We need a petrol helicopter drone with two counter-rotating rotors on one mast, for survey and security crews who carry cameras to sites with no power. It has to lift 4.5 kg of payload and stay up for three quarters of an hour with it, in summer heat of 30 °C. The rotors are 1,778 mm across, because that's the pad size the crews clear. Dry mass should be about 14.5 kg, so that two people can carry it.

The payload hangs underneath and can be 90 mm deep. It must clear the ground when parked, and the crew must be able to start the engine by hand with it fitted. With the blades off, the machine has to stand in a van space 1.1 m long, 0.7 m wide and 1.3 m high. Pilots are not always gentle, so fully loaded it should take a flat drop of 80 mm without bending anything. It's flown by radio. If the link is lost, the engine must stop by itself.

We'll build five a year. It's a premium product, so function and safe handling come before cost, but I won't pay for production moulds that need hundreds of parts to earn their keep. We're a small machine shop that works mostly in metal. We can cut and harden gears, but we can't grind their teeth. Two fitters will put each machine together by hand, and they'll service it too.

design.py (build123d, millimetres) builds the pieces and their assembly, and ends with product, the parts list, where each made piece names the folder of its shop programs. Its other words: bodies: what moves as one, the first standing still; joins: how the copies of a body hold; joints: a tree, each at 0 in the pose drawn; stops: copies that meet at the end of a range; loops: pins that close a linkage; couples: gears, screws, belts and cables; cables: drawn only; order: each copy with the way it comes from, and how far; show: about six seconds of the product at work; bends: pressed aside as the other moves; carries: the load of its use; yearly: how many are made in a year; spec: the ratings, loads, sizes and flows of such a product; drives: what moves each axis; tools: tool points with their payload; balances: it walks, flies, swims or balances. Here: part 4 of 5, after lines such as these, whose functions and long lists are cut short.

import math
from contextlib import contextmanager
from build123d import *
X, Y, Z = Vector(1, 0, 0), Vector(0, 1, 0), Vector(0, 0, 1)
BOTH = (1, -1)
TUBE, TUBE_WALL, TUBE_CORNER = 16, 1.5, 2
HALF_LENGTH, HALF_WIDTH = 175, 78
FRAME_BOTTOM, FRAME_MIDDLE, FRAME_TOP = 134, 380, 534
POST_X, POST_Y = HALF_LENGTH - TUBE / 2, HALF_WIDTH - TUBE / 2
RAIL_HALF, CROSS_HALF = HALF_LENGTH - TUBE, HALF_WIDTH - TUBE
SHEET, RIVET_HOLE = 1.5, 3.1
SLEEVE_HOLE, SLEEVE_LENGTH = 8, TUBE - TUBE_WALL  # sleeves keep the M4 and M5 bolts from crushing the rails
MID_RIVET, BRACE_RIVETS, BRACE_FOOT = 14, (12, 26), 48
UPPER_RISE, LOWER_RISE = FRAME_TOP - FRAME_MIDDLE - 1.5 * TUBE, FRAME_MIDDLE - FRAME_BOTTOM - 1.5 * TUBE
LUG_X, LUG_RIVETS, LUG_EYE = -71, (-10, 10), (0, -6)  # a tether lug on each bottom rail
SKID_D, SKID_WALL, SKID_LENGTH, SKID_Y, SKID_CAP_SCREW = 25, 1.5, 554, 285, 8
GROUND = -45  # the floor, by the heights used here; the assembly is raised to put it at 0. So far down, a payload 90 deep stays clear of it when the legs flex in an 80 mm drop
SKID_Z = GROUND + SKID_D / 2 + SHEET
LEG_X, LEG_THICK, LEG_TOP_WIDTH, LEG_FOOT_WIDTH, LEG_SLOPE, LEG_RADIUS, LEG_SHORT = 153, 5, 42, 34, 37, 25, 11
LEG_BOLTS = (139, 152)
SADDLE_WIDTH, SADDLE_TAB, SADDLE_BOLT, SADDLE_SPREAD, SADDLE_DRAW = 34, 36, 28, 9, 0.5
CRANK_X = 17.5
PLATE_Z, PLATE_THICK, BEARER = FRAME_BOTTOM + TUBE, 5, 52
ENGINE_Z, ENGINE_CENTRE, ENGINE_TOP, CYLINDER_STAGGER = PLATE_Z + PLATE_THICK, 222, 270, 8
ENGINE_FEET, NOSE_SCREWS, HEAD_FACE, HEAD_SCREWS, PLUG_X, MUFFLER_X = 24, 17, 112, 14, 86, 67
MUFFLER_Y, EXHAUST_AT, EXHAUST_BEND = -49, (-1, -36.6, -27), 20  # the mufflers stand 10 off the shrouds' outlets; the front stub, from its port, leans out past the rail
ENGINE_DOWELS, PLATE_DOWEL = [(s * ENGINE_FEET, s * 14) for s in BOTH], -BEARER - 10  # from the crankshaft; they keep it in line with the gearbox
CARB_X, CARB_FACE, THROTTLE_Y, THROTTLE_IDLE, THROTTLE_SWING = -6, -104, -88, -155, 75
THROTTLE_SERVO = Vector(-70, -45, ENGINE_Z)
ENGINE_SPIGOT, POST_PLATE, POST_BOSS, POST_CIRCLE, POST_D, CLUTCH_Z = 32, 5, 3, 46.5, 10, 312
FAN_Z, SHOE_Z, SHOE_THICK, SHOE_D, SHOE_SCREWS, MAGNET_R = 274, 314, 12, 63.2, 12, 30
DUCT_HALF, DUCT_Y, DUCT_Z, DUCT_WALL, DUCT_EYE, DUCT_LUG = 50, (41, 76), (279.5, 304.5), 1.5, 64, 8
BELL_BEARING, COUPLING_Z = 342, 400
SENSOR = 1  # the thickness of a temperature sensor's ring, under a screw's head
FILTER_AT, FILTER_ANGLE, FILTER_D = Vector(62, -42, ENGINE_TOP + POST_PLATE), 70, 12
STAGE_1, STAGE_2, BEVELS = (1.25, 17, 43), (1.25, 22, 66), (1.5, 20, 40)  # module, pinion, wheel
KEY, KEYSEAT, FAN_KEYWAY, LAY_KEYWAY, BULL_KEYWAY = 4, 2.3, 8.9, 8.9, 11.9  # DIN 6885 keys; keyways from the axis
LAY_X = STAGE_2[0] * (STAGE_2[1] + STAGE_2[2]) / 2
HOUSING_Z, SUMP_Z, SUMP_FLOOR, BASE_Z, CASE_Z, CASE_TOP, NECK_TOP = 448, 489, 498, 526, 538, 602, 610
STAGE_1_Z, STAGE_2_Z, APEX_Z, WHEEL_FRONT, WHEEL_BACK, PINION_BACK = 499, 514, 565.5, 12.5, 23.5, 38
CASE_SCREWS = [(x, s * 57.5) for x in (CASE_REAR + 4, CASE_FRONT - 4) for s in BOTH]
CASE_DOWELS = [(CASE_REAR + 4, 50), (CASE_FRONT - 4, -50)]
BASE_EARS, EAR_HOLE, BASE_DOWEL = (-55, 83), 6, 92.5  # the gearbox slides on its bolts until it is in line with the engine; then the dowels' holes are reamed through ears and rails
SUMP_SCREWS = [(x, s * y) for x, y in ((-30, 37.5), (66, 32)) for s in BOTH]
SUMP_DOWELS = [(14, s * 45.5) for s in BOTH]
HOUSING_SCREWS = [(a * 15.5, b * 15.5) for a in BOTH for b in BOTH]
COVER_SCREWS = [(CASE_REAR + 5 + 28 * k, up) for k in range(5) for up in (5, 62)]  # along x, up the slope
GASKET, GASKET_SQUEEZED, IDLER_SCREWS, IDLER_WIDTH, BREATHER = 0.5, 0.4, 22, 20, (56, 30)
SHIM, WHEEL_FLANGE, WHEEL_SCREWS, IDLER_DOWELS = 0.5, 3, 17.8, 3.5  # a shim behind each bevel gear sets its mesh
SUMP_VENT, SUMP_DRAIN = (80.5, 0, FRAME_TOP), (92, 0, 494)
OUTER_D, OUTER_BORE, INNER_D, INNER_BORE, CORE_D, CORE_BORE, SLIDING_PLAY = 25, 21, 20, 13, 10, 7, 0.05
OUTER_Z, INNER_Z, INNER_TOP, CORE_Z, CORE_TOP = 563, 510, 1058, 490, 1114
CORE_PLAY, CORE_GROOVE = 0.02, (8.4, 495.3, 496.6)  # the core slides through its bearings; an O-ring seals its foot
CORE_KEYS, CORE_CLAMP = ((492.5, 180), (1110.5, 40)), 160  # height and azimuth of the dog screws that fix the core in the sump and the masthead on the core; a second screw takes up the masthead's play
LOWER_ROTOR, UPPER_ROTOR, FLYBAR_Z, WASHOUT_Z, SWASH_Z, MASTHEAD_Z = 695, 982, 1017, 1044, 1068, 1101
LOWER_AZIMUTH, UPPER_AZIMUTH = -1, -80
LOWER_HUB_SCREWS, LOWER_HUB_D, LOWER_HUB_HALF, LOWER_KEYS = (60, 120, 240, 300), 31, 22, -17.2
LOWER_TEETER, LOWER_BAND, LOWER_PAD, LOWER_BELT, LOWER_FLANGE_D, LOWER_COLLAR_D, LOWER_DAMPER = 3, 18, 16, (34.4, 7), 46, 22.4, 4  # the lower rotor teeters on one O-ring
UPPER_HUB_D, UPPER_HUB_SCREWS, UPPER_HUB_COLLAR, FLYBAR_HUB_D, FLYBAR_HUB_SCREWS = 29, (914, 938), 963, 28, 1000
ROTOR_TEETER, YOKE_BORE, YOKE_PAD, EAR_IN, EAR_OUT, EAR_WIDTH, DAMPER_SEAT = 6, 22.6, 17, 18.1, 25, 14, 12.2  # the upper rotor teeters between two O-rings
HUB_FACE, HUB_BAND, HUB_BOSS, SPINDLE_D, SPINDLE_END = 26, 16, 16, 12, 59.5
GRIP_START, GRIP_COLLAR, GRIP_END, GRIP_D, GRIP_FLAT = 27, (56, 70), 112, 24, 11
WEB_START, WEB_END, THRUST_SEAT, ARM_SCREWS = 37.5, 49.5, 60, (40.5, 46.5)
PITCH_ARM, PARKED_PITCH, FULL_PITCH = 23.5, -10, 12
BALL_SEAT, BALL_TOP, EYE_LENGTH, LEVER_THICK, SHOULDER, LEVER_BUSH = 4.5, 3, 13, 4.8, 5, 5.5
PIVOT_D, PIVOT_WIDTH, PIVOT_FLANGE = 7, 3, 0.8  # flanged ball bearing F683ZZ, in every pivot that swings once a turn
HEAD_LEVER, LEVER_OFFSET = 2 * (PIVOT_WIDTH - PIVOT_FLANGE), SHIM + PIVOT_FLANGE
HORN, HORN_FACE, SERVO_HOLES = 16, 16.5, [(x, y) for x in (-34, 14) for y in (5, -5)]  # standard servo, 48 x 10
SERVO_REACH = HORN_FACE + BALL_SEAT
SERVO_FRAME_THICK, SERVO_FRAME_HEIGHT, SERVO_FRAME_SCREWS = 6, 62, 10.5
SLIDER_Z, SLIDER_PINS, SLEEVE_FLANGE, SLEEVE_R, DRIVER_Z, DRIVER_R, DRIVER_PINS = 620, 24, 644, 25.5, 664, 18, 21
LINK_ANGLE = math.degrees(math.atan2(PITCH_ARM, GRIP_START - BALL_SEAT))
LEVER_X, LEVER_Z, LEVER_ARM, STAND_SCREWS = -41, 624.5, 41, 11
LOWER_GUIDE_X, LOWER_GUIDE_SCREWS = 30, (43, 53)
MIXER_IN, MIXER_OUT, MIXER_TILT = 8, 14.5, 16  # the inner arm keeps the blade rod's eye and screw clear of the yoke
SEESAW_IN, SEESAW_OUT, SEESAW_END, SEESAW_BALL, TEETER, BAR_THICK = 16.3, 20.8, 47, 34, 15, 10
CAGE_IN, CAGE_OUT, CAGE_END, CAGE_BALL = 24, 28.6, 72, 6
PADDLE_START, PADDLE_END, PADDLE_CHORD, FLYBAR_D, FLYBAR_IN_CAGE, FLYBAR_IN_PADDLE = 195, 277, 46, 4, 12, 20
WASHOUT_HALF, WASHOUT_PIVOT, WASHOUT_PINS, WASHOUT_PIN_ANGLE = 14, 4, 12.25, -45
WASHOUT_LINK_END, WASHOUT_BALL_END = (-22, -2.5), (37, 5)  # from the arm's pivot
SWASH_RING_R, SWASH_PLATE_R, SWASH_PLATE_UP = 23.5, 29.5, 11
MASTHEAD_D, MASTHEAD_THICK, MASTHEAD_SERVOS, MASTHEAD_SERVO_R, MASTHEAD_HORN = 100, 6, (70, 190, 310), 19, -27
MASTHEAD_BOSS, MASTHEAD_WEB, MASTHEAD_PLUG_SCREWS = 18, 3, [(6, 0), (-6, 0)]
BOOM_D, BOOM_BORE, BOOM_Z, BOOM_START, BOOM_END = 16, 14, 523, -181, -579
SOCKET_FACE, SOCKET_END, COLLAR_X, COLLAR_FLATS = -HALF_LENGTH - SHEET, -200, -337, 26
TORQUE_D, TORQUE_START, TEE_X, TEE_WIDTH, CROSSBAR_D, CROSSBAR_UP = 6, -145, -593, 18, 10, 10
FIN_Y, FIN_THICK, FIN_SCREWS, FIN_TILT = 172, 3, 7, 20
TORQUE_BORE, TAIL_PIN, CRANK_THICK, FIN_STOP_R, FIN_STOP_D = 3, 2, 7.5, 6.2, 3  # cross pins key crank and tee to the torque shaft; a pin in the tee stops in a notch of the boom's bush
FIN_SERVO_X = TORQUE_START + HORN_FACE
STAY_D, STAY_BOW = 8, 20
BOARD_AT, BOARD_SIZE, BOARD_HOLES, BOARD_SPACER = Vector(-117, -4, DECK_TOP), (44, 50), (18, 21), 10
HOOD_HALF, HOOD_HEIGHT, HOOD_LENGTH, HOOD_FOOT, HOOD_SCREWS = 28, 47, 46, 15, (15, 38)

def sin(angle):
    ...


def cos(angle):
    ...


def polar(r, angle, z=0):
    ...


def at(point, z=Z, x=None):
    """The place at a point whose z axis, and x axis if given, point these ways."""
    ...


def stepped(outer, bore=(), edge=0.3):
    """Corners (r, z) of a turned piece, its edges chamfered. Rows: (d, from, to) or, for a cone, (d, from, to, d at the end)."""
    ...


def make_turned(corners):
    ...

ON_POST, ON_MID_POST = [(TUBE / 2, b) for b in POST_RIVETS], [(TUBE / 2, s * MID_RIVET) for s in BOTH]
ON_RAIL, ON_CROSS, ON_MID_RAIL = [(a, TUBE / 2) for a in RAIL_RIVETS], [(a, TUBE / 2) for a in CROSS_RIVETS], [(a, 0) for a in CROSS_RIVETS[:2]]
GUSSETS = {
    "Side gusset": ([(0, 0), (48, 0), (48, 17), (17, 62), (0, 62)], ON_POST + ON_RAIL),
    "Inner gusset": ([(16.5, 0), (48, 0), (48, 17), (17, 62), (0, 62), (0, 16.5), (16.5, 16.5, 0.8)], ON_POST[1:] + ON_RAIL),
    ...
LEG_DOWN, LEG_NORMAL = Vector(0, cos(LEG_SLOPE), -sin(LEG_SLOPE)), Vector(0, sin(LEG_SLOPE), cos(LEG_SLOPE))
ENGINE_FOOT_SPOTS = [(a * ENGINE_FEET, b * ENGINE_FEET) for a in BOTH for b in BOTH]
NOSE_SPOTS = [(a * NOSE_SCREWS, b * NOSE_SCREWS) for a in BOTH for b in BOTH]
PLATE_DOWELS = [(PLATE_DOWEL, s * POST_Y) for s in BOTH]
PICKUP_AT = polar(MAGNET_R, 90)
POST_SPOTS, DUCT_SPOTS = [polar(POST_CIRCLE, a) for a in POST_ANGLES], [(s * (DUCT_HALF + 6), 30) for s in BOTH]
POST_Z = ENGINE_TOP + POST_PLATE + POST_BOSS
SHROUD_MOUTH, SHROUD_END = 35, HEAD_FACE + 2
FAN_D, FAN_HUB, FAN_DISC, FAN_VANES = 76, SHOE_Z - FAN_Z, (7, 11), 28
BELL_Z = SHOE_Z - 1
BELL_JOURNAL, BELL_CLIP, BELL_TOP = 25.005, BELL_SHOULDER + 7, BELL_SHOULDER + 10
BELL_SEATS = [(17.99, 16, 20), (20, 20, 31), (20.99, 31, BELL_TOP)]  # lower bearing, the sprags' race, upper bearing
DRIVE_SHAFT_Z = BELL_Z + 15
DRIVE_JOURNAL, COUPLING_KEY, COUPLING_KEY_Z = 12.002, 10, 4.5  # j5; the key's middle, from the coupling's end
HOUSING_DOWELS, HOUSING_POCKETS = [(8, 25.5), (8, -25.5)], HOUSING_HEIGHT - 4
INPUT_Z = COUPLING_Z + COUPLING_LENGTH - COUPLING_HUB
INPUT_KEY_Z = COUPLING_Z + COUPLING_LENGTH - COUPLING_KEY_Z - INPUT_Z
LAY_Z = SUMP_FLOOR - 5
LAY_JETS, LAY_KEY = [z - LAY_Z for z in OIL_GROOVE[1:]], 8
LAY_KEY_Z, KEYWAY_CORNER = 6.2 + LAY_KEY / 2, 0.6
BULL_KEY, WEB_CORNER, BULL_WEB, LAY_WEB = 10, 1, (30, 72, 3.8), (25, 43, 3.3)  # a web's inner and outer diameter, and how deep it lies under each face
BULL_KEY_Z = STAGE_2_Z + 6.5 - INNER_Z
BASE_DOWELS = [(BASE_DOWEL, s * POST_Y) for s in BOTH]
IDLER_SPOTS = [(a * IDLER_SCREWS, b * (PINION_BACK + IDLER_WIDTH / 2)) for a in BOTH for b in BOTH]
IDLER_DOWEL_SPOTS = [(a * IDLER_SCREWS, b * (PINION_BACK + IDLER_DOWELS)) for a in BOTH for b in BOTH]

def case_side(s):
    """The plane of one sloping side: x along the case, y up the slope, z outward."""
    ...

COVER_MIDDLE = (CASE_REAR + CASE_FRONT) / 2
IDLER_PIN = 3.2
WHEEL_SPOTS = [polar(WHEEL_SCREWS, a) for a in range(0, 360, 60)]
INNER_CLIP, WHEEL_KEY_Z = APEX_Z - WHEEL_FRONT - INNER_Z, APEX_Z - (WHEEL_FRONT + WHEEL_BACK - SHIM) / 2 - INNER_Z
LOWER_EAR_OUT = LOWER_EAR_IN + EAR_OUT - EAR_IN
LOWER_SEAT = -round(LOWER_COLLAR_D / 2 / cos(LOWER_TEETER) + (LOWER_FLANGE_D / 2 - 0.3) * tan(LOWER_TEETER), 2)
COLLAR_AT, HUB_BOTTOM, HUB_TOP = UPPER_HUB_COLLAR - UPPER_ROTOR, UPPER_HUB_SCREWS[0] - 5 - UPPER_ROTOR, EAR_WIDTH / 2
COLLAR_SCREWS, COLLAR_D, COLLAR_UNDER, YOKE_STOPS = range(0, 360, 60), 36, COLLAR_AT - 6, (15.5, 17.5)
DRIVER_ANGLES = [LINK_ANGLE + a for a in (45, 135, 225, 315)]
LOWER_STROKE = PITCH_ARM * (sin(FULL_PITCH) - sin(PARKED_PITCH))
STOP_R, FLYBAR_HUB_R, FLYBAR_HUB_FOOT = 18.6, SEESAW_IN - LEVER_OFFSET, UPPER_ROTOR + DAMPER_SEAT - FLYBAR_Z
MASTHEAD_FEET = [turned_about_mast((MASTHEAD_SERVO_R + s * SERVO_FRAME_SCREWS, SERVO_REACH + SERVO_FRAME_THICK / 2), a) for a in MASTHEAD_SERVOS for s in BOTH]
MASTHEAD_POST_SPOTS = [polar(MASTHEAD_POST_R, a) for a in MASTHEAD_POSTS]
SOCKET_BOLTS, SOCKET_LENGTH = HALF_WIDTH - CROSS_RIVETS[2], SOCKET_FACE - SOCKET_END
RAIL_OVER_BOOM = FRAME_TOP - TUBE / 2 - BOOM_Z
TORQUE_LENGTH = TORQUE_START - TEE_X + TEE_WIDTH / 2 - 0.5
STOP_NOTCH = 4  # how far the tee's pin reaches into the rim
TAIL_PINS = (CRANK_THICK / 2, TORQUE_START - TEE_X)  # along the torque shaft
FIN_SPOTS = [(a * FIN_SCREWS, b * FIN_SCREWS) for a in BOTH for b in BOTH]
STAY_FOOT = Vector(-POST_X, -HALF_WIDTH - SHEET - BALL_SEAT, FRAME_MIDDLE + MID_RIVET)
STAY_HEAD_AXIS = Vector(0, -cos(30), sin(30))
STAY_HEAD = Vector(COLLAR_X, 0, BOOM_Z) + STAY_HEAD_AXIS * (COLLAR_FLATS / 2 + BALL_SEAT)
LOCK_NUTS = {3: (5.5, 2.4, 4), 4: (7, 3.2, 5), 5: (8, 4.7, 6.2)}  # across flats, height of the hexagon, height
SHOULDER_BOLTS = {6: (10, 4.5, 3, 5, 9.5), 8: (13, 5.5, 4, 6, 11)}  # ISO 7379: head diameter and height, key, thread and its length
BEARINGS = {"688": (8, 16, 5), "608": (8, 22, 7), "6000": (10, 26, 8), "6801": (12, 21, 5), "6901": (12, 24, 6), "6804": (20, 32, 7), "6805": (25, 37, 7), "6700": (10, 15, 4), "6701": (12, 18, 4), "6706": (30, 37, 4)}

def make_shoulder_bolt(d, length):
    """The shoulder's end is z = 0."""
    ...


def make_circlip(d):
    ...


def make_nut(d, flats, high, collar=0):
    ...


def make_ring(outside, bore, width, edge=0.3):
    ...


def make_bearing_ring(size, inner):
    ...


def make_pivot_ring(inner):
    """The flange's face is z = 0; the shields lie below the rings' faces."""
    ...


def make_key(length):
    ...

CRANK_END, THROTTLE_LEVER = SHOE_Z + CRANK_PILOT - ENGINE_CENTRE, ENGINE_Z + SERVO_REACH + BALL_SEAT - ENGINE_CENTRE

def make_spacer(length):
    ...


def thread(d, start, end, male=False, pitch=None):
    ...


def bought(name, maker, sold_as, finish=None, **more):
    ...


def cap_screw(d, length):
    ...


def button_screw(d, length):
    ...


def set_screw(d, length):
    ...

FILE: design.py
def shoulder_bolt(d, length):
    screw, reach = SHOULDER_BOLTS[d][3:]
    sold_as, threads = f"shoulder screw ISO 7379 {d} x {length}, M{screw}, class 12.9", [thread(screw, (0, 0, 0), (0, 0, -reach), True)]
    return bought(f"Shoulder bolt {d}x{length}", lambda: make_shoulder_bolt(d, length), sold_as, "blackened steel", material="steel", grams=10, threads=threads)


def circlip(d):
    return bought(f"Circlip {d}", lambda: make_circlip(d), f"circlip DIN 471 {d} x 1.2", "blackened steel", material="spring steel", grams=d / 14)


def shim(bore, outside):
    return bought(f"Shim {bore}", lambda: make_ring(outside, bore + 0.05, SHIM, 0), f"shim ring {bore} x {outside} x {SHIM}", "steel", material="steel", grams=round((outside**2 - bore**2) * SHIM / 162, 2))


def lock_nut(d):
    return bought(f"Lock nut M{d}", lambda: make_nut(d, *LOCK_NUTS[d]), f"ISO10511 M{d}")


def dowel(d, length):
    return bought(f"Dowel {d}x{length}", lambda: make_turned(stepped([(d, 0, length)], edge=d / 10)), f"ISO2338 {d}x{length}")


def rod(length):
    return bought(f"Rod M3x{length}", lambda: make_turned(stepped([(3, -length, 0)])), f"ROD M3x{length}")


def key(length):
    return bought(f"Key 4x{length}", lambda: make_key(length), f"parallel key DIN 6885 4 x 4 x {length}", "steel", material="steel", grams=length / 8)


def spacer(length):
    threads = [thread(3, (0, 0, 0), (0, 0, length))]
    return bought(f"Spacer M3x{length}", lambda: make_spacer(length), f"hexagon spacer M3 x {length}, aluminium", "aluminium", material="aluminium", grams=length / 25, threads=threads)


def bearing_ring(size, inner):
    name, maker = f"Bearing {size} {'inner' if inner else 'outer'} ring", lambda: make_bearing_ring(size, inner)
    if size == "F683":
        return bought(name, lambda: make_pivot_ring(inner), "flanged ball bearing F683ZZ", "steel", material="steel", grams=0.1 if inner else 0.3)
    if size.startswith("67"):
        return bought(name, maker, f"thin-section ball bearing {size}", "steel", material="steel", grams=round(BEARINGS[size][1] / (22 if inner else 9), 1))
    return bought(name, maker, f"BEARING {size}")


# ---------------------------------------------------------------- assembly sheet

PLACES, BODIES, JOINS, JOINTS, LOOPS, DRIVES, ORDER = {}, {"frame": []}, [], [], [], [], []
bench = {"place": Location((0, 0, -GROUND)), "steps": ORDER, "groups": 0}  # the skids stand on z = 0


def point(p):
    return (bench["place"] * Pos(Vector(p))).position


def direction(way):
    return (point(way) - point((0, 0, 0))).normalized()


def listed(vector):
    return [round(v, 4) for v in vector]


@contextmanager
def within(place):
    """Places and directions are given in this frame."""
    before = bench["place"]
    bench["place"] = before * place
    yield
    bench["place"] = before


@contextmanager
def group(name, way, travel):
    """Built aside, then put in as one."""
    bench["groups"] += 1
    name, outer = f"{name} {bench['groups']}", bench["steps"]
    bench["steps"] = []
    yield
    outer += [{"group": name, "steps": bench["steps"]}, {"put": ["@" + name], **way_in(way, travel)}]
    bench["steps"] = outer


def copy(piece, place, body="frame"):
    PLACES.setdefault(piece, []).append(bench["place"] * (place if isinstance(place, Location) else Pos(Vector(place))))
    name = f"{piece}-{len(PLACES[piece])}"
    BODIES.setdefault(body, []).append(name)
    return name


def way_in(way, travel):
    """A direction and a travel, or a list of moves from the place outward."""
    if isinstance(way, list):
        return {"path": [listed(direction(move) * move.length) for move in way]}
    return {"from": listed(direction(way)), "travel": travel}


def step(copies, way, travel):
    bench["steps"].append({"put": copies, **way_in(way, travel)})


def put(piece, place, way=Z, travel=40, body="frame", **joins):
    """One copy in one step; press=, glue= or clamp= names what it is joined to."""
    name = copy(piece, place, body)
    step([name], way, travel)
    for how, other in joins.items():
        JOINS.append([name, other, how])
    return name


def fasten(piece, spots, out, travel=30, body="frame", **joins):
    """Screws, nuts, rivets or pins whose z axis points out of the work."""
    names = [copy(piece, at(spot, out), body) for spot in spots]
    step(names, out, travel)
    JOINS.extend([name, other, how] for name in names for how, other in joins.items())
    return names


def bolt(d, length, spots, out, grip, body="frame", nut_travel=12):
    fasten(cap_screw(d, length), spots, out, length + 2, body)
    fasten(lock_nut(d), [Vector(spot) - out * grip for spot in spots], -out, nut_travel, body)


def radial(piece, z, angles, r, body):
    """Screws whose origins stand at radius r."""
    for a in angles:
        fasten(piece, [polar(r, a, z)], polar(1, a), body=body)


def tie(band, place, *held):
    name = copy(band, place)
    bench["steps"].append({"put": [name], "in_place": "tied"})
    JOINS.extend([name, other, "tie"] for other in held)


def bearing(size, place, way, housing, outside, inside, travel=40, how="press"):
    """Pressed or bonded into its housing; gives its inner and its outer ring."""
    rings = [copy(bearing_ring(size, True), place, inside), copy(bearing_ring(size, False), place, outside)]
    step(rings, way, travel)
    JOINS.append([rings[1], housing, how])
    return rings


def bearing_pair(spot, out, lever, body, carrier):
    """Two flanged bearings, back to back in a lever that stands one shim off its carrier's face."""
    for start, way in ((SHIM, out), (SHIM + 2 * PIVOT_WIDTH, -out)):
        bearing("F683", at(spot + out * start, way), -way, lever, body, carrier, 10)


def pivot_screw(length, spot, out, carrier, bearings=2, screw=cap_screw):
    """Clamps the inner rings and their shim to the carrier."""
    fasten(screw(3, length), [spot + out * (SHIM + bearings * PIVOT_WIDTH)], out, 14, carrier)


def press(shaft, *others):
    JOINS.extend([shaft, other, "press"] for other in others)


def joint(name, kind, on, moves, spot, axis, span=None, **more):
    JOINTS.append({"name": name, "type": kind, "on": on, "moves": moves, "at": listed(point(spot)), "axis": listed(direction(axis)), **({"range": span} if span else {}), **more})


def loop(first, second, spot, axis, **more):
    LOOPS.append({"between": [first, second], "at": listed(point(spot)), "axis": listed(direction(axis)), **more})


def ball(body, seat_at, out):
    """Where a link's ball stands: its body, its centre and its screw's axis, in the aircraft's frame."""
    return body, point(Vector(seat_at) + out * BALL_SEAT), direction(out)


def eye(end, toward, body, travel=12):
    owner, centre, axis = end
    step([copy("Link eye", at(centre, axis - toward * axis.dot(toward), toward), body), copy("Link ball", at(centre, axis), owner)], -toward, travel)


def ball_screw(end, length=12):
    with within(bench["place"].inverse()):
        fasten(cap_screw(3, length), [end[1] + end[2] * BALL_TOP], end[2], 14, end[0])


def link(name, a, b, way, travel=40, screws=(0, 1)):
    """Two ball links on a threaded rod."""
    way, span = [direction(move) * move.length for move in way] if isinstance(way, list) else direction(way), b[1] - a[1]
    along, length = span.normalized(), round(span.length - 2 * EYE_LENGTH + 12)
    with within(bench["place"].inverse()):
        with group(name, way, travel):
            put(rod(length), at(a[1] + along * (span.length + length) / 2, along), body=name)
            eye(a, along, name)
            eye(b, -along, name)
        joint(name, "ball", a[0], name, a[1], along)
        loop(name, b[0], b[1], b[2], type="ball")
    for k in screws:
        ball_screw((a, b)[k])


def servo(name, place, horn_way, span, way=None):
    """Puts a servo and its four screws, and gives the seat of the ball on its horn."""
    out = direction((place * Pos(Z)).position - place.position)
    horn_way = direction(horn_way)
    with within(place):
        origin = point((0, 0, 0))
        case = copy("Servo", Location())
    with within(bench["place"].inverse()):
        horn = copy("Servo horn", at(origin, out, horn_way), name)
        step([case, horn], way or out, 45)
        joint(name, "hinge", "frame", name, origin, out, span)
        seat_of_ball = ball(name, origin + out * HORN_FACE + horn_way * HORN, out)
    with within(place):
        fasten(button_screw(3, 8), [(x, y, 2.5) for x, y in SERVO_HOLES], Z, 20)
    DRIVES.append({"joint": name, "by": [case, horn], "rated": 1.5, "peak": 2.5, "speed": 350})
    return seat_of_ball


def rivet(piece, spots, out, plate):
    """Rivets through a plate into the tube behind each of them."""
    def off_axis(inside, name, k):
        local = (PLACES[name][k].inverse() * Pos(inside)).position
        return math.hypot(local.X, local.Y) if name == "Post" else math.hypot(local.Y, local.Z)

    tubes = [(name, k) for name in PLACES if name == "Post" or name.endswith((" rail", " brace")) for k in range(len(PLACES[name]))]
    for name, spot in zip(fasten(piece, spots, out, 10, stake=plate), spots):
        tube, k = min(tubes, key=lambda tube: off_axis(point(spot - out * TUBE / 2), *tube))
        JOINS.append([name, f"{tube}-{k + 1}", "stake"])


def gusset(name, corner, along, up, out, skip=(), way=None):
    normal = along.cross(up)
    plate = put(name, at(corner + out * (SHEET if normal.dot(out) < 0 else 0), normal, along), way or out, 25)
    rivet("Rivet", [corner + along * a + up * b + out * SHEET for a, b in GUSSETS[name][1] if (a, b) not in skip], out, plate)


def build_frame():
    for s in BOTH:
        put("Bottom rail", (0, s * POST_Y, FRAME_BOTTOM + TUBE / 2), Y * s)
    for s in BOTH:
        fasten("Rail sleeve", [(s * x, t * POST_Y, FRAME_BOTTOM + SLEEVE_LENGTH) for x in LEG_BOLTS for t in BOTH], -Z)
        put("Leg", Pos(s * LEG_X, 0, FRAME_BOTTOM) * Rot(0, 0, 90 - 90 * s), -Z)
        bolt(4, 30, [(s * x, t * POST_Y, FRAME_BOTTOM + TUBE) for x in LEG_BOLTS for t in BOTH], Z, TUBE + LEG_THICK)
    for (a, b), angle in {(1, 1): 0, (-1, 1): 90, (-1, -1): 180, (1, -1): 270}.items():
        put("Post", Pos(a * POST_X, b * POST_Y, FRAME_BOTTOM) * Rot(0, 0, angle))
    heights = (FRAME_BOTTOM + TUBE / 2, FRAME_MIDDLE, FRAME_TOP - TUBE / 2)
    for s in BOTH:
        put("Middle rail", Pos(0, s * POST_Y, heights[1]) * Rot(0, 0, 90 + 90 * s), Y * s)
        put("Top rail", (0, s * POST_Y, heights[2]), Y * s)
        for name, z in zip(("Cross rail", "Middle cross rail", "Cross rail" if s > 0 else "Boom rail"), heights):
            put(name, Pos(s * POST_X, 0, z) * Rot(0, 0, 90 * s), X * s)
    for s in BOTH:
        with within(Rot(0, 0, 90 - 90 * s)):
            put("Upper brace", at((POST_X, 0, FRAME_MIDDLE + (TUBE + UPPER_RISE) / 2), X, (0, 2 * BRACE_FOOT, -UPPER_RISE)), X)
            put("Lower brace", at((POST_X, 0, FRAME_MIDDLE - (TUBE + LOWER_RISE) / 2), X, (0, 2 * BRACE_FOOT, LOWER_RISE)), X)
            near, far = Vector(HALF_LENGTH, -HALF_WIDTH, 0), Vector(HALF_LENGTH, HALF_WIDTH, 0)
            socket = ON_CROSS[2:] if s < 0 else ()
            gusset("Upper brace gusset", near + Z * FRAME_TOP, Y, -Z, X, socket)
            gusset("End gusset", far + Z * FRAME_TOP, -Y, -Z, X, socket)
            gusset("Middle gusset", near + Z * FRAME_MIDDLE, Y, Z, X)
            gusset("Knee gusset", far + Z * FRAME_MIDDLE, -Y, Z, X)
            gusset("Lower brace gusset", near + Z * FRAME_BOTTOM, Y, Z, X)
            gusset("End gusset", far + Z * FRAME_BOTTOM, -Y, Z, X)
            stay = ON_MID_POST[:1] if s < 0 else ()
            gusset("Switch plate" if s > 0 else "Side gusset", near + Z * FRAME_TOP, -X, -Z, -Y)
            gusset("Tank gusset", near + Z * FRAME_MIDDLE, -X, Z, -Y, stay)
            gusset("Side gusset", near + Z * FRAME_BOTTOM, -X, Z, -Y)
            gusset("Middle gusset", far + Z * FRAME_MIDDLE, -X, Z, Y, stay)
            for z, up in ((FRAME_TOP, -Z), (FRAME_BOTTOM, Z)):
                gusset("Side gusset", far + Z * z, -X, up, Y)
                gusset("Inner gusset", far - Y * TUBE + Z * z, -X, up, -Y, way=[-Y * 6, -X * 50, up * -90])
    for s in BOTH:
        gusset("Tether lug", Vector(LUG_X, s * HALF_WIDTH, FRAME_BOTTOM), X, Z, Y * s)


def build_skids():
    for s in BOTH:
        with within(Rot(0, 0, 90 - 90 * s) * Pos(0, SKID_Y, SKID_Z)):
            saddles = [put("Saddle", at(X * t * LEG_X, LEG_NORMAL, X), LEG_DOWN) for t in BOTH]
            skid = put("Skid", at(X * -SKID_LENGTH / 2, X, Z), X, SKID_LENGTH)
            JOINS.extend([saddle, skid, "clamp"] for saddle in saddles)
            top = LEG_NORMAL * (SKID_D / 2 + SHEET) - LEG_DOWN * SADDLE_BOLT
            bolt(4, 16, [top + X * (t * LEG_X + u * SADDLE_SPREAD) for t in BOTH for u in BOTH], LEG_NORMAL, LEG_THICK + SADDLE_DRAW + 2 * SHEET)
            for t in BOTH:
                put("Skid cap", at(X * t * SKID_LENGTH / 2, X * t, Z), X * t)
            fasten(button_screw(3, 10), [(t * (SKID_LENGTH / 2 - SKID_CAP_SCREW), 0, SKID_D / 2) for t in BOTH], Z)


def build_engine():
    bearers = [(CRANK_X + a * BEARER, b * POST_Y) for a in BOTH for b in BOTH]
    fasten("Rail sleeve", [(x, y, PLATE_Z - SLEEVE_LENGTH) for x, y in bearers], Z)
    plate = put("Engine plate", (CRANK_X, 0, PLATE_Z), Z, 30)
    bolt(5, 35, [(x, y, ENGINE_Z) for x, y in bearers], Z, TUBE + PLATE_THICK)
    for (x, y), rail in zip(PLATE_DOWELS, ("Bottom rail-1", "Bottom rail-2")):
        press(*fasten(dowel(3, 20), [(CRANK_X + x, y, ENGINE_Z - 20.5)], Z), plate, rail)
    horn = servo("throttle servo", Pos(THROTTLE_SERVO), polar(1, THROTTLE_IDLE), [0, THROTTLE_SWING], [Z * 35, -Y * 70])
    with within(Pos(CRANK_X, 0, 0)):
        with group("engine", -Y, 200):
            centre = Z * ENGINE_CENTRE
            heads = [Pos(0, 0, ENGINE_CENTRE - s * CYLINDER_STAGGER) * Rot(0, 90 - 90 * s, 0) for s in BOTH]
            ports = [Vector(s * MUFFLER_X, MUFFLER_Y, ENGINE_CENTRE - s * CYLINDER_STAGGER) for s in BOTH]
            spindle = Vector(CARB_X, THROTTLE_Y, ENGINE_CENTRE + THROTTLE_LEVER)
            unit = [copy("Crankcase", centre), copy("Crankshaft", centre, "crank"), copy("Reed block", centre + X * CARB_X), copy("Carburettor", centre + X * CARB_X), copy("Throttle", at(spindle, Z, polar(1, THROTTLE_IDLE)), "throttle")]
            unit += [copy("Cylinder", head) for head in heads] + [copy("Muffler", port) for port in ports]
            unit += [copy("Exhaust stub", ports[0] + EXHAUST_AT), copy("Exhaust elbow", ports[1] + Vector(-31, -36.6, 0))]
            step(unit, Z, 40)
            joint("crank", "hinge", "frame", "crank", centre, -Z)
            joint("throttle", "hinge", "frame", "throttle", spindle, Z, [0, THROTTLE_SWING])
            lever = ball("throttle", spindle + polar(HORN, THROTTLE_IDLE), -Z)
            put("Funnel", at((CARB_X, CARB_FACE, ENGINE_CENTRE), -Y), -Y)
            for head in heads:
                with within(head):
                    put("Shroud", Location(), X, 90)
                    fasten("Temperature sensor", [(SHROUD_END, HEAD_SCREWS, 0)], X)
                    fasten(cap_screw(4, 12), [(SHROUD_END + SENSOR, HEAD_SCREWS, 0), (SHROUD_END, -HEAD_SCREWS, 0)], X)
                    fasten("Spark plug", [(PLUG_X, 0, -28)], -Z)
            put("Post plate", Z * ENGINE_TOP, Z, 60)
            fasten(cap_screw(5, 12), [(x, y, ENGINE_TOP + POST_PLATE) for x, y in NOSE_SPOTS], Z)
            put("Speed pickup", PICKUP_AT + Z * ENGINE_TOP, Z)
            with within(Pos(FILTER_AT) * Rot(0, 0, FILTER_ANGLE)):
                clip = put("Filter clip", Location())
                fasten(cap_screw(3, 6), [(0, 12, 2)], Z)
                put("Fuel filter", at(Z * (FILTER_D / 2 + 1), X), -X, 60, clamp=clip)
            with group("fan", Z, 50):
                fan = put("Fan", Z * FAN_Z, body="crank")
                put("Magnet", PICKUP_AT + Z * (FAN_Z + FAN_DISC[0]), -Z, body="crank", glue=fan)
            put("Fan duct", Location(), Z, 130)
            fasten(cap_screw(3, 12), [(x, y, ENGINE_TOP + POST_PLATE + DUCT_LUG) for x, y in DUCT_SPOTS], Z)
            put("Clutch shoes", Z * SHOE_Z, body="crank")
            fasten(cap_screw(4, 16), [(0, s * SHOE_SCREWS, SHOE_Z + SHOE_THICK - 4.5) for s in BOTH], Z, body="crank")
            fasten(cap_screw(6, 12), [Z * (SHOE_Z + SHOE_THICK - 6.5)], Z, body="crank")
        fasten(dowel(3, 10), [(x, y, PLATE_Z + 10) for x, y in ENGINE_DOWELS], -Z, press=unit[0])
        fasten(cap_screw(5, 16), [(x, y, PLATE_Z) for x, y in ENGINE_FOOT_SPOTS], -Z)
        fasten("Clutch post", [spot + Z * POST_Z for spot in POST_SPOTS], Z, 40)
        with group("clutch housing", Z, 230):
            housing = put("Clutch housing", Z * CLUTCH_Z)
            ring = bearing("6805", Z * BELL_BEARING, Z, housing, "frame", "input")[0]
            with within(Pos(0, 0, BELL_Z)):
                with group("clutch bell", -Z, 105):
                    bell = put("Clutch bell", Location(), body="input", press=ring)
                    put("Clutch liner", Location(), -Z, body="input", glue=bell)
                    lower = bearing("6701", Z * BELL_SEATS[0][1], Z, bell, "input", "input")[0]
                    freewheel = put("Freewheel", Z * BELL_SEATS[1][1], body="input", press=bell)
                    # A stepped anvil in the open drum backs the bell and the lower bearing's inner ring; a sleeve pushes shaft and upper bearing in together
                    with group("drive shaft", Z, 40):
                        shaft = put("Drive shaft", Z * (DRIVE_SHAFT_Z - BELL_Z), body="input")
                        upper = bearing("6801", Z * BELL_SEATS[2][1], -Z, bell, "input", "input")[0]
                    press(shaft, freewheel, lower, upper)
                put(circlip(OUTER_D), Z * BELL_CLIP, Z, 70, "input", snap=bell)
        fasten(cap_screw(4, 45), [spot + Z * (CLUTCH_Z + 4) for spot in POST_SPOTS], Z, 50)
        put(key(COUPLING_KEY), (6 - KEYSEAT, 0, COUPLING_Z + COUPLING_KEY_Z), X, 8, "input")
        put("Coupling", Z * COUPLING_Z, Z, 40, "input", clamp=shaft)
        joint("input", "hinge", "frame", "input", Z * SUMP_Z, -Z)
    link("throttle link", horn, lever, Vector(0.4, -1, 0))
    return plate

def build_gearbox():
    ears = [(x, s * POST_Y) for x in BASE_EARS for s in BOTH]
    fasten("Rail sleeve", [(x, y, FRAME_TOP - SLEEVE_LENGTH) for x, y in ears], Z)
    with group("gearbox", Z, 130):
        base = put("Gearbox base", Z * BASE_Z)
        main = bearing("6804", Z * (APEX_Z - WHEEL_BACK - 7), Z, base, "frame", "upper rotor")[:1]
        lay = bearing("608", (LAY_X, 0, BASE_Z), -Z, base, "frame", "layshaft")[0]
        with group("inner shaft", Z, 60):
            inner = put("Inner shaft", Z * INNER_Z, body="upper rotor")
            for z, way in ((INNER_Z, -Z), (INNER_TOP - 4, Z)):
                bearing("6700", Z * z, way, inner, "upper rotor", "frame")
            put(circlip(INNER_D), Z * (INNER_Z + INNER_CLIP), -Z, 50, "upper rotor", snap=inner)
            for a in (0, 180):
                put(key(BULL_KEY), Rot(0, 0, a) * Pos(INNER_D / 2 - KEYSEAT, 0, INNER_Z + WHEEL_KEY_Z), polar(1, a), 8, "upper rotor")
            put("Lower bevel wheel", at(Z * APEX_Z, -Z, X), -Z, 50, "upper rotor")
            put(shim(INNER_D, 24), Z * (APEX_Z - WHEEL_BACK), -Z, body="upper rotor")
        put("Bearing spacer", Z * (BASE_Z + 7), -Z, 50, "upper rotor")
        main += bearing("6804", Z * BASE_Z, -Z, base, "frame", "upper rotor")[:1]
        press(inner, *main)
        put(key(BULL_KEY), (INNER_D / 2 - KEYSEAT, 0, INNER_Z + BULL_KEY_Z), X, 8, "upper rotor")
        put("Bull gear", Z * STAGE_2_Z, -Z, body="upper rotor", press=inner)
        put("Shaft nut", Z * INNER_Z, -Z, body="upper rotor")
        with within(Pos(LAY_X, 0, 0) * Rot(0, 0, 360 / STAGE_1[2])), group("layshaft", -Z, 50):
            layshaft = put("Layshaft", Z * LAY_Z, body="layshaft", press=lay)
            put(key(LAY_KEY), (7 - KEYSEAT, 0, LAY_Z + LAY_KEY_Z), X, 8, "layshaft")
            put("Lay gear", Z * STAGE_1_Z, -Z, body="layshaft", press=layshaft)
            joint("layshaft", "hinge", "frame", "layshaft", Z * BASE_Z, -Z)
        fasten(dowel(3, 10), [(x, y, CASE_Z - 5) for x, y in IDLER_DOWEL_SPOTS], Z, press=base)
        for n, s in enumerate(BOTH, 1):
            body = f"idler {n}"
            with within(at((0, s * PINION_BACK, APEX_Z), Y * s, X * -s)):
                with group("idler", Y, 40):
                    pillow = put("Idler block", Location())
                    # The anvil backs the first bearing's inner ring through the empty seat; then the shaft stands on its head, and the second goes on by both its rings
                    first = bearing("6000", Z * (IDLER_WIDTH - 8), Z, pillow, "frame", body)[0]
                    axle = put("Idler shaft", Rot(0, 0, 90), Z, 45, body, press=first)
                    press(axle, bearing("6000", Location(), -Z, pillow, "frame", body)[0])
                    put(shim(10, 13), Z * -SHIM, -Z, body=body)
                    pinion = put("Bevel pinion", Pos(0, 0, -PINION_BACK) * Rot(0, 0, 90), -Z, body=body)
                    fasten(dowel(3, 16), [(0, -8, -IDLER_PIN)], Y, 30, body, press=pinion)
                joint(body, "hinge", "frame", body, (0, 0, 0), Z)
        fasten(cap_screw(4, 16), [(x, y, CASE_Z + 6) for x, y in IDLER_SPOTS], Z, 45)
        fasten(dowel(4, 12), [(x, y, BASE_Z + 6) for x, y in SUMP_DOWELS], -Z, press=base)
        with group("sump", -Z, 630):
            sump = put("Sump", Z * SUMP_Z)
            press(layshaft, bearing("688", (LAY_X, 0, LAY_Z), Z, sump, "frame", "layshaft")[0])
            fasten("Sealing washer", [SUMP_DRAIN], X)
            fasten(cap_screw(5, 8), [Vector(SUMP_DRAIN) + X], X)
            with group("core", Z, 40):
                core = put("Core", Z * CORE_Z)
                put("Core seal", Z * sum(CORE_GROOVE[1:]) / 2, -Z, 10)
                put("Cable bush", Z * (CORE_TOP - 4), press=core)
            press(put("Cable bush", Z * SUMP_Z, -Z), sump, core)
            fasten("Dog set screw", [polar(CORE_D / 2 + 4.75, CORE_KEYS[0][1], CORE_KEYS[0][0])], -X, 45)
            with within(Pos(CRANK_X, 0, 0)):
                fasten(dowel(3, 10), [(x, y, SUMP_Z + 6) for x, y in HOUSING_DOWELS], -Z, press=sump)
                # The pinion stands on the anvil while its bearings go on; the sump's floor backs their outer rings as the housing follows
                shaft = put("Input shaft", Z * INPUT_Z, Z, 700, "input")
                rings = [bearing("6901", Z * z, -Z, "Input housing-1", "frame", "input", 80)[0] for z in (SUMP_Z - 6, SUMP_Z - 12)]
                with group("input", -Z, 80):
                    housing = put("Input housing", Z * HOUSING_Z)
                    put("Oil seal", Z * (SUMP_Z - 18), press=housing)
                fasten(cap_screw(4, 50), [(x, y, HOUSING_Z) for x, y in HOUSING_SCREWS], -Z, 55)
                press(shaft, *rings, bearing("6901", Z * HOUSING_Z, -Z, housing, "frame", "input", 50)[0])
                JOINS.append(["Coupling-1", shaft, "clamp"])
                put("Input collar", Z * (HOUSING_Z - 12), -Z, body="input")
                fasten(set_screw(4, 10), [(16, 0, HOUSING_Z - 8)], X, body="input")
                put(key(COUPLING_KEY), (6 - KEYSEAT, 0, INPUT_Z + INPUT_KEY_Z), X, 8, "input")
        fasten("Temperature sensor", [(*SUMP_SCREWS[1], SUMP_Z)], -Z)
        fasten(cap_screw(4, 45), [(*spot, SUMP_Z - (SENSOR if spot == SUMP_SCREWS[1] else 0)) for spot in SUMP_SCREWS], -Z, 50)
        fasten("Breather", [SUMP_VENT], Z, 10)
        fasten(dowel(3, 10), [(x, y, FRAME_TOP) for x, y in CASE_DOWELS], Z, press=base)
        with group("case", Z, 590):
            case = put("Gearbox case", Z * CASE_Z)
            first = bearing("6805", Z * (APEX_Z + WHEEL_BACK), -Z, case, "frame", "lower rotor", 70)[0]
            with group("outer shaft", -Z, 170):
                outer = put("Outer shaft", Z * OUTER_Z, body="lower rotor")
                put("Needle bearing", Z * OUTER_Z, -Z, body="lower rotor", press=outer)
                put("Upper bevel wheel", Z * APEX_Z, Z, 130, "lower rotor")
                fasten(cap_screw(3, 10), [spot + Z * (APEX_Z + WHEEL_FRONT - WHEEL_FLANGE) for spot in WHEEL_SPOTS], -Z, body="lower rotor")
                put(shim(OUTER_D, 29), Z * (APEX_Z + WHEEL_BACK - SHIM), Z, 120, "lower rotor")
            press(outer, first, bearing("6805", Z * (NECK_TOP - 7), Z, case, "frame", "lower rotor", 110)[0])
            put("Mast collar", Z * NECK_TOP, Z, 100, "lower rotor")
            radial(set_screw(3, 4), NECK_TOP + 3.2, (90, 270), (OUTER_D - SLIDING_PLAY) / 2 + 4, "lower rotor")
        fasten(cap_screw(4, 12), [(x, y, FRAME_TOP) for x, y in CASE_SCREWS], -Z)
        for s in BOTH:
            with within(Pos(COVER_MIDDLE, 0, CASE_Z) * Location(case_side(s))):
                put("Cover gasket", Location())
                put("Gearbox cover", Z * GASKET_SQUEEZED)
                fasten(button_screw(2.5, 6), [(x - COVER_MIDDLE, up, GASKET_SQUEEZED + SHEET) for x, up in COVER_SCREWS], Z)
        fasten("Breather", [(*BREATHER, CASE_TOP)], Z)
    fasten("Washer M4", [(x, y, CASE_Z) for x, y in ears], Z)
    bolt(4, 30, [(x, y, CASE_Z + 0.8) for x, y in ears], Z, CASE_Z + 0.8 - FRAME_TOP + TUBE, nut_travel=70)
    for spot, rail in zip(BASE_DOWELS, ("Top rail-1", "Top rail-2")):
        press(*fasten(dowel(3, 20), [(*spot, CASE_Z - 20)], Z), base, rail)
    joint("upper rotor", "hinge", "frame", "upper rotor", Z * BASE_Z, -Z)
    joint("lower rotor", "hinge", "frame", "lower rotor", Z * CASE_TOP, Z)


@contextmanager
def fitted_grip(body, hub, roll):
    """One grip on +x of the present frame, turned by roll about its spindle; it is fitted out before it goes on."""
    fasten("Grip washer", [X * HUB_FACE], X, 45, hub)
    with group("grip", X, 45):
        with within(Rot(roll, 0, 0)):
            housing = put("Grip", at((0, 0, 0), X, Y), body=body)
            for x, way in ((WEB_START - 10, -X), (WEB_END, X)):
                put("Grip bearing", at(X * x, X), way, 70, body, press=housing)
            put("Pitch arm", Location(), Y, body=body)
            fasten(cap_screw(3, 8), [(x, GRIP_FLAT + 3.5, 0) for x in ARM_SCREWS], Y, body=body)
        yield
    step([copy("Thrust race", at(X * THRUST_SEAT, X), body), copy("Thrust washer", at(X * (THRUST_SEAT + 4.75), X), hub)], X, 60)
    fasten(shoulder_bolt(8, 8), [X * SPINDLE_END], X, 70, hub)


LOWER_HEAD, UPPER_HEAD = Pos(0, 0, LOWER_ROTOR) * Rot(0, 0, LOWER_AZIMUTH), Pos(0, 0, UPPER_ROTOR) * Rot(0, 0, UPPER_AZIMUTH)
PITCH_SPAN = FULL_PITCH - PARKED_PITCH


def build_lower_head():
    put("Lever stand", at((LEVER_X, 0, CASE_TOP), X, Y))
    fasten(cap_screw(3, 10), [(LEVER_X - 2, s * STAND_SCREWS, CASE_TOP + 5) for s in BOTH], Z)
    with group("slider", Z, 510):
        ring = put("Pitch ring", Z * SLIDER_Z, body="pitch ring")
        inner = bearing("6706", Z * (SLIDER_Z - 2), Z, ring, "pitch ring", "pitch sleeve", how="glue")[0]
        sleeve = put("Pitch sleeve", Pos(0, 0, SLIDER_Z) * Rot(0, 0, LOWER_AZIMUTH), body="pitch sleeve", glue=inner)
        put("Sleeve bush", Z * (SLEEVE_FLANGE - 16), body="pitch sleeve", press=sleeve)
        fasten(dowel(3, 18), [(19.5, 0, SLIDER_Z)], X, body="pitch ring", press=ring)
    joint("lower collective", "slide", "lower rotor", "pitch sleeve", Z * SLIDER_Z, Z, [0, round(LOWER_STROKE, 1)])
    joint("pitch ring", "hinge", "pitch sleeve", "pitch ring", Z * SLIDER_Z, Z)
    put("Lower guide", at((LOWER_GUIDE_X, 0, CASE_TOP), -Y, X), X, 15)
    fasten(cap_screw(3, 10), [(x, 0, CASE_TOP + 5) for x in LOWER_GUIDE_SCREWS], Z)
    dip = math.degrees(math.atan2(LEVER_Z - SLIDER_Z, -LEVER_X))
    with within(Pos(LEVER_X, 0, LEVER_Z) * Rot(0, dip, 0)):
        with group("collective lever", -X, 60):
            lever = put("Collective lever", Location(), body="collective lever")
            for s in BOTH:
                fasten("Lever bush", [Y * s * (SLIDER_PINS + 0.5)], Y * s, body="collective lever", press=lever)
        joint("collective lever", "hinge", "frame", "collective lever", (0, 0, 0), -Y, [0, round(2 * dip, 1)])
        tail, fork = ball("collective lever", (-LEVER_ARM, BALL_SEAT, 0), -Y), listed(direction(X))
    for s in BOTH:
        fasten("Shoulder screw", [(LEVER_X, s * SLIDER_PINS, LEVER_Z)], Y * s)
        fasten("Shoulder screw", [(0, s * SLIDER_PINS, SLIDER_Z)], Y * s, body="pitch ring")
        loop("collective lever", "pitch ring", (0, s * SLIDER_PINS, SLIDER_Z), Y, type="slot", along=fork)
    with within(LOWER_HEAD):
        with group("driver", Z, 480):
            driver = put("Driver", Z * (DRIVER_Z - LOWER_ROTOR), body="lower rotor")
            fasten(dowel(3, 32), [polar(DRIVER_PINS, a, DRIVER_Z + 8 - LOWER_ROTOR) for a in DRIVER_ANGLES], -Z, 40, "lower rotor", press=driver)
        radial(set_screw(4, 6), DRIVER_Z + 4 - LOWER_ROTOR, (LINK_ANGLE, LINK_ANGLE + 180), (OUTER_D - SLIDING_PLAY) / 2 + 6, "lower rotor")
        with group("lower hub", Z, 480):
            hub = put("Lower hub", Location(), body="lower rotor", glue="Outer shaft-1")
            put("Needle bearing", Z * (LOWER_HUB_HALF - 10), body="lower rotor", press=hub)
            damper = put("Lower damper", Z * (LOWER_SEAT - LOWER_BAND / 2) / 2, body="lower rotor")
            for s in BOTH:
                fasten("Teeter bush", [Y * s * LOWER_PAD], Y * s, body="lower rotor", press=hub)
        radial("Dog screw", LOWER_KEYS, LOWER_HUB_SCREWS, (OUTER_D - SLIDING_PLAY) / 2 + 9.5, "lower rotor")
        yoke = put("Lower yoke", at((0, 0, 0), X, Y), Z, 440, "lower yoke")
        radial("Teeter pin", 0, (90, 270), LOWER_EAR_OUT, "lower yoke")
        joint("lower teeter", "hinge", "lower rotor", "lower yoke", (0, 0, 0), Y, [-LOWER_TEETER, LOWER_TEETER], holds_by=[damper, yoke])
        for n, angle in enumerate((0, 180), 1):
            with within(Rot(0, 0, angle)):
                body, foot = f"lower blade {n}", ball("pitch sleeve", polar(SLEEVE_R, LINK_ANGLE, SLEEVE_FLANGE - LOWER_ROTOR), polar(1, LINK_ANGLE))
                with fitted_grip(body, "lower yoke", PARKED_PITCH):
                    link(f"lower link {n}", foot, ball(body, (GRIP_START, PITCH_ARM * cos(PARKED_PITCH), PITCH_ARM * sin(PARKED_PITCH)), -X), -X, screws=(1,))
                joint(f"lower pitch {n}", "hinge", "lower yoke", body, X * WEB_END, X, [-LOWER_TEETER - 1, PITCH_SPAN + LOWER_TEETER + 1])
                ball_screw(foot)
    return tail


def build_upper_head():
    """The blade on +x has its nose toward -y. Its pitch arm leads, as on the lower rotor, so a blade that teeters up loses pitch; the swashplate rises to add pitch."""
    rotor, halves, rods, mixers = "upper rotor", [Rot(0, 0, a) for a in (0, 180)], [], []
    fly, wash, swash = (Z * (z - UPPER_ROTOR) for z in (FLYBAR_Z, WASHOUT_Z, SWASH_Z))
    with within(UPPER_HEAD):
        put("Upper hub", Location(), Z, 220, rotor)
        for z in UPPER_HUB_SCREWS:
            radial(button_screw(4, 8), z - UPPER_ROTOR, (90, 270), UPPER_HUB_D / 2, rotor)
        radial(set_screw(4, 10), COLLAR_AT, COLLAR_SCREWS, (INNER_D - SLIDING_PLAY) / 2 + 10, rotor)
        damper = put("Damper", Z * -(DAMPER_SEAT + HUB_BAND / 2) / 2, Z, 150, rotor)
        with group("yoke", Z, 150):
            yoke = put("Yoke", at((0, 0, 0), X, Y), body="yoke")
            for s in BOTH:
                fasten("Teeter bush", [Y * s * YOKE_PAD], Y * s, body="yoke", press=yoke)
        radial("Teeter pin", 0, (90, 270), EAR_OUT, rotor)
        joint("rotor teeter", "hinge", rotor, "yoke", (0, 0, 0), Y, [-ROTOR_TEETER, ROTOR_TEETER], holds_by=[damper, yoke])
        put("Damper", Z * (DAMPER_SEAT + HUB_BAND / 2) / 2, Z, 150, rotor)
        for n, half in enumerate(halves, 1):
            with within(half):
                blade, mixer = f"upper blade {n}", f"mixer {n}"
                pivot = Vector(GRIP_START, -PITCH_ARM * cos(PARKED_PITCH), PITCH_ARM * sin(PARKED_PITCH))
                face, outward = pivot - X * (LEVER_OFFSET + HEAD_LEVER), Vector(0, -cos(MIXER_TILT), sin(MIXER_TILT))
                rods.append(ball("swash ring", swash - Y * SWASH_RING_R, -Y))
                with fitted_grip(blade, "yoke", 180 - PARKED_PITCH):
                    fasten(shim(3, 5), [pivot], -X, 10, blade)
                    with group("mixer", Vector(-0.1, -1, 0), 30):
                        bearing_pair(pivot, -X, put("Mixer", at(face, X, outward), body=mixer), mixer, blade)
                        link(f"blade rod {n}", ball(mixer, face - outward * MIXER_IN, -X), rods[-1], -X, screws=(0,))
                    pivot_screw(12, pivot, -X, blade, screw=button_screw)  # a low head, under the blade rod's eye
                joint(f"upper pitch {n}", "hinge", "yoke", blade, X * WEB_END, -X, [-ROTOR_TEETER - 4, PITCH_SPAN + ROTOR_TEETER + 4])
                joint(mixer, "hinge", blade, mixer, pivot, X, [-60, 70])
                mixers.append(ball(mixer, face + outward * MIXER_OUT, -X))
        with group("flybar hub", Z, 120):
            ring = put("Flybar hub", fly, body=rotor)
            fasten(dowel(2, 40), [fly + polar(s * WASHOUT_PINS, WASHOUT_PIN_ANGLE) for s in BOTH], Z, body=rotor, press=ring)
        radial(button_screw(3, 8), FLYBAR_HUB_SCREWS - UPPER_ROTOR, (90, 270), FLYBAR_HUB_D / 2, rotor)
        radial(shim(3, 5), fly.Z, (0, 180), FLYBAR_HUB_R, rotor)
        with group("seesaw", Z, 120):
            seesaw = put("Seesaw", fly, body="seesaw")
            for half in halves:
                with within(half):
                    bearing("F683", at(fly + X * (FLYBAR_HUB_R + SHIM), X), -X, seesaw, "seesaw", rotor, 10)
                    bearing("F683", at(fly + Y * (SEESAW_END + PIVOT_FLANGE), -Y), Y, seesaw, "seesaw", "flybar", 10)
        joint("flybar teeter", "hinge", rotor, "seesaw", fly, X, [-TEETER, TEETER], holds_by="load")
        for n, half in enumerate(halves, 1):
            with within(half):
                pivot_screw(8, fly + X * FLYBAR_HUB_R, X, rotor, 1)
                link(f"mixer link {n}", ball("seesaw", fly + Vector(SEESAW_IN, -SEESAW_BALL, 0), -X), mixers[n - 1], [-X * 8, -Y * 1.5, -Z * 80])
        cage = put("Cage", fly, Z, 120, "flybar")
        joint("flybar feather", "hinge", "seesaw", "flybar", fly, Y, [-15, 15])
        for half in halves:
            with within(half):
                put(shim(3, 5), at(fly + Y * (SEESAW_END + PIVOT_FLANGE), Y), Z, 15, "flybar")
                fasten(dowel(3, 14), [fly + Y * (SEESAW_END - 2.5)], Y, 40, "flybar", press=cage)
                put("Flybar", at(fly + Y * (CAGE_END - FLYBAR_IN_CAGE), Y), Y, body="flybar")
                with group("paddle", Y, 30):
                    paddle = put("Paddle", at(fly + Y * PADDLE_START, -Z, Y), body="flybar")
                    put("Threaded insert", at(fly + Y * PADDLE_START, Y), -Y, body="flybar", press=paddle)
        ends, arms = [], []
        with group("washout", Z, 90):
            put("Washout base", wash, body="washout")
            joint("washout", "slide", rotor, "washout", wash, Z, [0, 9.5])
            for n, half in enumerate(halves, 1):
                with within(half):
                    arm, fork = f"washout arm {n}", f"washout link {n}"
                    pivot = wash + Vector(-WASHOUT_PIVOT, -WASHOUT_HALF, 0)
                    knuckle = pivot + Vector(WASHOUT_LINK_END[0], 0, WASHOUT_LINK_END[1])
                    fasten(shim(3, 5), [pivot], -Y, body="washout")
                    with group("washout arm", -Y, 30):
                        lever = put("Washout arm", at(pivot - Y * LEVER_OFFSET, -Y, X), body=arm)
                        bearing_pair(pivot, -Y, lever, arm, "washout")
                        bearing_pair(knuckle, -Y, lever, arm, fork)
                    pivot_screw(10, pivot, -Y, "washout")
                    joint(arm, "hinge", "washout", arm, pivot, Y, [-30, 30])
                    arms.append(ball(arm, pivot + Vector(WASHOUT_BALL_END[0], -LEVER_OFFSET, WASHOUT_BALL_END[1]), Y))
                    ends.append(ball("swash ring", swash - X * SWASH_RING_R, -X))
                    foot = knuckle + Y * WASHOUT_HALF
                    span = swash - X * (SWASH_RING_R + BALL_SEAT) - foot
                    up = span.normalized()
                    with group("washout link", -X, 30):
                        put("Washout link", at(foot, up, up.cross(Y)), body=fork)
                        fasten(shim(3, 5), [knuckle], -Y, body=fork)
                        put(rod(21), at(foot + up * (span.length - EYE_LENGTH + 6), up), up, body=fork)
                        down = direction(-up)
                        with within(bench["place"].inverse()):
                            eye(ends[-1], down, fork)
                    pivot_screw(10, knuckle, -Y, fork)
                    joint(fork, "hinge", arm, fork, knuckle, Y, [-30, 30])
                    loop(fork, "swash ring", foot + span, X, type="ball")
        for n, half in enumerate(halves, 1):
            with within(half):
                link(f"cage link {n}", arms[n - 1], ball("flybar", fly + Vector(CAGE_OUT, -CAGE_BALL, 0), X), X)
    with group("swashplate", Z, 60):
        ring = put("Swash ring", Pos(0, 0, SWASH_Z) * Rot(0, 0, UPPER_AZIMUTH), body="swash ring")
        inner = bearing("6805", Z * (SWASH_Z - 3.5), -Z, ring, "swash ring", "swashplate", how="glue")[0]
        plate = put("Swashplate", Z * SWASH_Z, body="swashplate", glue=inner)
        step([copy("Swash ball", Z * SWASH_Z, "swash ball"), copy("Swash ball seat", Z * SWASH_Z, "swashplate")], -Z, 30)
        JOINS.append([plate, "Swash ball seat-1", "glue"])
    for end in rods + ends:
        ball_screw(end)
    joint("upper collective", "slide", "frame", "swash ball", Z * SWASH_Z, Z, [0, 14.5])
    joint("cyclic", "ball", "swash ball", "swashplate", Z * SWASH_Z, Z, {"tilt": [-8, 8], "lean": [-8, 8], "turn": [-3, 3]})
    joint("swash ring", "hinge", "swashplate", "swash ring", Z * SWASH_Z, -Z)


def swash_arm(horn, end, body="swash arm"):
    (owner, pivot, out), span = horn, end[1] - horn[1]
    down = span.normalized()
    with within(bench["place"].inverse()):
        with group(body, out, 30):
            arm = put("Swash arm", at(pivot, -out, down), body=body)
            fasten("Lever bush", [pivot], -out, body=body, press=arm)
            put(rod(25), at(end[1] - down * (EYE_LENGTH - 6), down), down, body=body)
            eye(end, -down, body)
        fasten("Shoulder screw", [pivot - out * BALL_SEAT], out, body=owner)
        joint(body, "hinge", owner, body, pivot, out, [-60, 10])
        loop(body, end[0], end[1], end[2], type="ball")


def build_masthead():
    top, rim, ends = MASTHEAD_Z + MASTHEAD_THICK, SWASH_Z + SWASH_PLATE_UP, []
    cap = top + SERVO_FRAME_HEIGHT
    with group("masthead", Z, 70):
        put("Masthead plate", Z * MASTHEAD_Z)
        for n, angle in enumerate(MASTHEAD_SERVOS, 1):
            with within(Rot(0, 0, angle)), group("masthead servo", Z, 90):
                place = at((MASTHEAD_SERVO_R, SERVO_REACH, top + SERVO_FRAME_HEIGHT / 2 - 10), -Y, -Z)
                put("Servo frame", place)
                horn = servo(f"swash servo {n}", place, Vector(cos(MASTHEAD_HORN), 0, sin(MASTHEAD_HORN)), [-4, 54])
                ends.append(ball("swashplate", (SWASH_PLATE_R, 0, rim), X))
                if n == 2:
                    swash_arm(horn, ends[-1])
                else:
                    link(f"servo link {n}", horn, ends[-1], -Y, screws=(0,))
        fasten(spacer(SERVO_FRAME_HEIGHT), [spot + Z * top for spot in MASTHEAD_POST_SPOTS], Z)
        fasten(button_screw(3, 12), [spot + Z * MASTHEAD_Z for spot in MASTHEAD_POST_SPOTS], -Z)
        fasten(button_screw(3, 8), [spot + Z * (top - MASTHEAD_WEB) for spot in MASTHEAD_FEET], -Z)
    radial("Dog set screw", CORE_KEYS[1][0], CORE_KEYS[1][1:], CORE_D / 2 + 4.75, "frame")
    radial(set_screw(4, 5), CORE_KEYS[1][0], [CORE_CLAMP], (CORE_D - CORE_PLAY) / 2 + 5, "frame")
    for end in ends:
        ball_screw(end)
    with group("cap", Z, 30):
        put("Masthead cap", Z * cap)
        step([copy("Masthead plug", at(Z * cap, -Z, X)), copy("Mast plug", at(Z * (cap - 8), -Z, X))], -Z, 40)
        fasten(button_screw(3, 6), [(x, y, cap + SHEET) for x, y in MASTHEAD_PLUG_SCREWS], Z)
    fasten(button_screw(3, 8), [spot + Z * (cap + SHEET) for spot in MASTHEAD_FEET + MASTHEAD_POST_SPOTS], Z)


def build_tail():
    axis = Z * BOOM_Z
    put("Fin servo bracket", axis - X * RAIL_HALF, X, 20)
    with group("boom", -X, 30):
        socket = put("Boom socket", at(axis + X * SOCKET_FACE, -X, -Y))
        boom = put("Boom", at(axis + X * BOOM_START, -X), -X, glue=socket)
        put("Boom collar", at(axis + X * COLLAR_X, X, Y), -X, 270, glue=boom)
        fasten(set_screw(4, 5), [axis + Vector(COLLAR_X, 0, -COLLAR_FLATS / 2)], -Z)
        put("Boom bush", at(axis + X * BOOM_END, -X, -Y), -X, glue=boom)
    fasten(cap_screw(3, 30), [(SOCKET_FACE - 4, s * SOCKET_BOLTS, BOOM_Z + RAIL_OVER_BOOM) for s in BOTH], -X, 35)
    for s in BOTH:
        foot, head = (Vector(p.X, s * p.Y, p.Z) for p in (STAY_FOOT, STAY_HEAD))
        out, chord = Vector(0, s * STAY_HEAD_AXIS.Y, STAY_HEAD_AXIS.Z), (head - foot).normalized()
        sag = Vector(0, -s, -0.6)
        sag = (sag - chord * sag.dot(chord)).normalized()
        start, end = (chord * cos(STAY_BOW / 2) + sag * t * sin(STAY_BOW / 2) for t in BOTH)
        ends = [("frame", foot, Y * -s), ("frame", head, out)]
        with group("stay", Y * -s, 30):
            put("Stay", at(foot + start * EYE_LENGTH, sag.cross(chord), start))
            for tip, inward in zip(ends, (start, -end)):
                put(rod(13), at(tip[1] + inward * (EYE_LENGTH - 6), -inward), -inward)
                eye(tip, inward, "frame")
        put(lock_nut(3), at(foot + Y * s * (BALL_SEAT + SHEET + TUBE), Y * s), [Y * s, X * 30, Y * -s * 60])
        fasten(cap_screw(3, 30), [foot - Y * s * BALL_TOP], Y * -s, 32)
        fasten(cap_screw(3, 12), [head + out * BALL_TOP], out, 14)
    with group("fin servo", X, 50):
        place = at(axis + X * FIN_SERVO_X, -X, -Y)
        case, horn = copy("Servo", place), copy("Servo horn", at(axis + X * FIN_SERVO_X, -X, -Z), "fins")
        step([case, horn], Z, 30)
        crank = put("Fin crank", at(axis + X * TORQUE_START, -X, -Z), -X, body="fins")
        fasten(cap_screw(3, 12), [axis + Vector(TORQUE_START - CRANK_THICK, 0, -HORN)], -X, body="fins")
    with within(place):
        fasten(button_screw(3, 8), SERVO_HOLES, -Z)
    shaft = put("Torque shaft", at(axis + X * TORQUE_START, -X, -Z), -X, TORQUE_LENGTH, "fins")
    press(*fasten(dowel(TAIL_PIN, 12), [axis + Vector(TORQUE_START - TAIL_PINS[0], 0, -5.5)], Z, body="fins"), crank, shaft)
    bar = axis + Vector(TEE_X, 0, CROSSBAR_UP)
    with group("tee", -X, 40):
        tee = put("Tee", at(axis + X * TEE_X, -X, -Y), -X, body="fins")
        fasten(dowel(FIN_STOP_D, 16), [axis + Vector(TEE_X + TEE_WIDTH / 2 + STOP_NOTCH - 16, 0, -FIN_STOP_R)], X, body="fins", press=tee)
    press(*fasten(dowel(TAIL_PIN, 20), [axis + Vector(TEE_X, 10, 0)], -Y, body="fins"), tee, shaft)
    crossbar = put("Crossbar", at(bar - Y * (FIN_Y - 2), Y), Y, 200, "fins", glue=tee)
    for s in BOTH:
        put("Fin flange", at(bar + Y * s * FIN_Y, Y * -s, X), Y * s, body="fins", glue=crossbar)
        put("Fin", at(bar + Y * (s * (FIN_Y + FIN_THICK / 2) + FIN_THICK / 2), -Y, X), Y * s, body="fins")
        fasten(button_screw(2.5, 6), [bar + Vector(x, s * (FIN_Y + FIN_THICK), z) for x, z in FIN_SPOTS], Y * s, body="fins")
    joint("fin tilt", "hinge", "frame", "fins", axis + X * TEE_X, X, [-FIN_TILT, FIN_TILT])
    DRIVES.append({"joint": "fin tilt", "by": [case, horn], "rated": 1.5, "peak": 2.5, "speed": 350})


BOARD_PLACE = at(Z * (HOOD_HEIGHT - 1 - BOARD_SPACER), -Z, X)
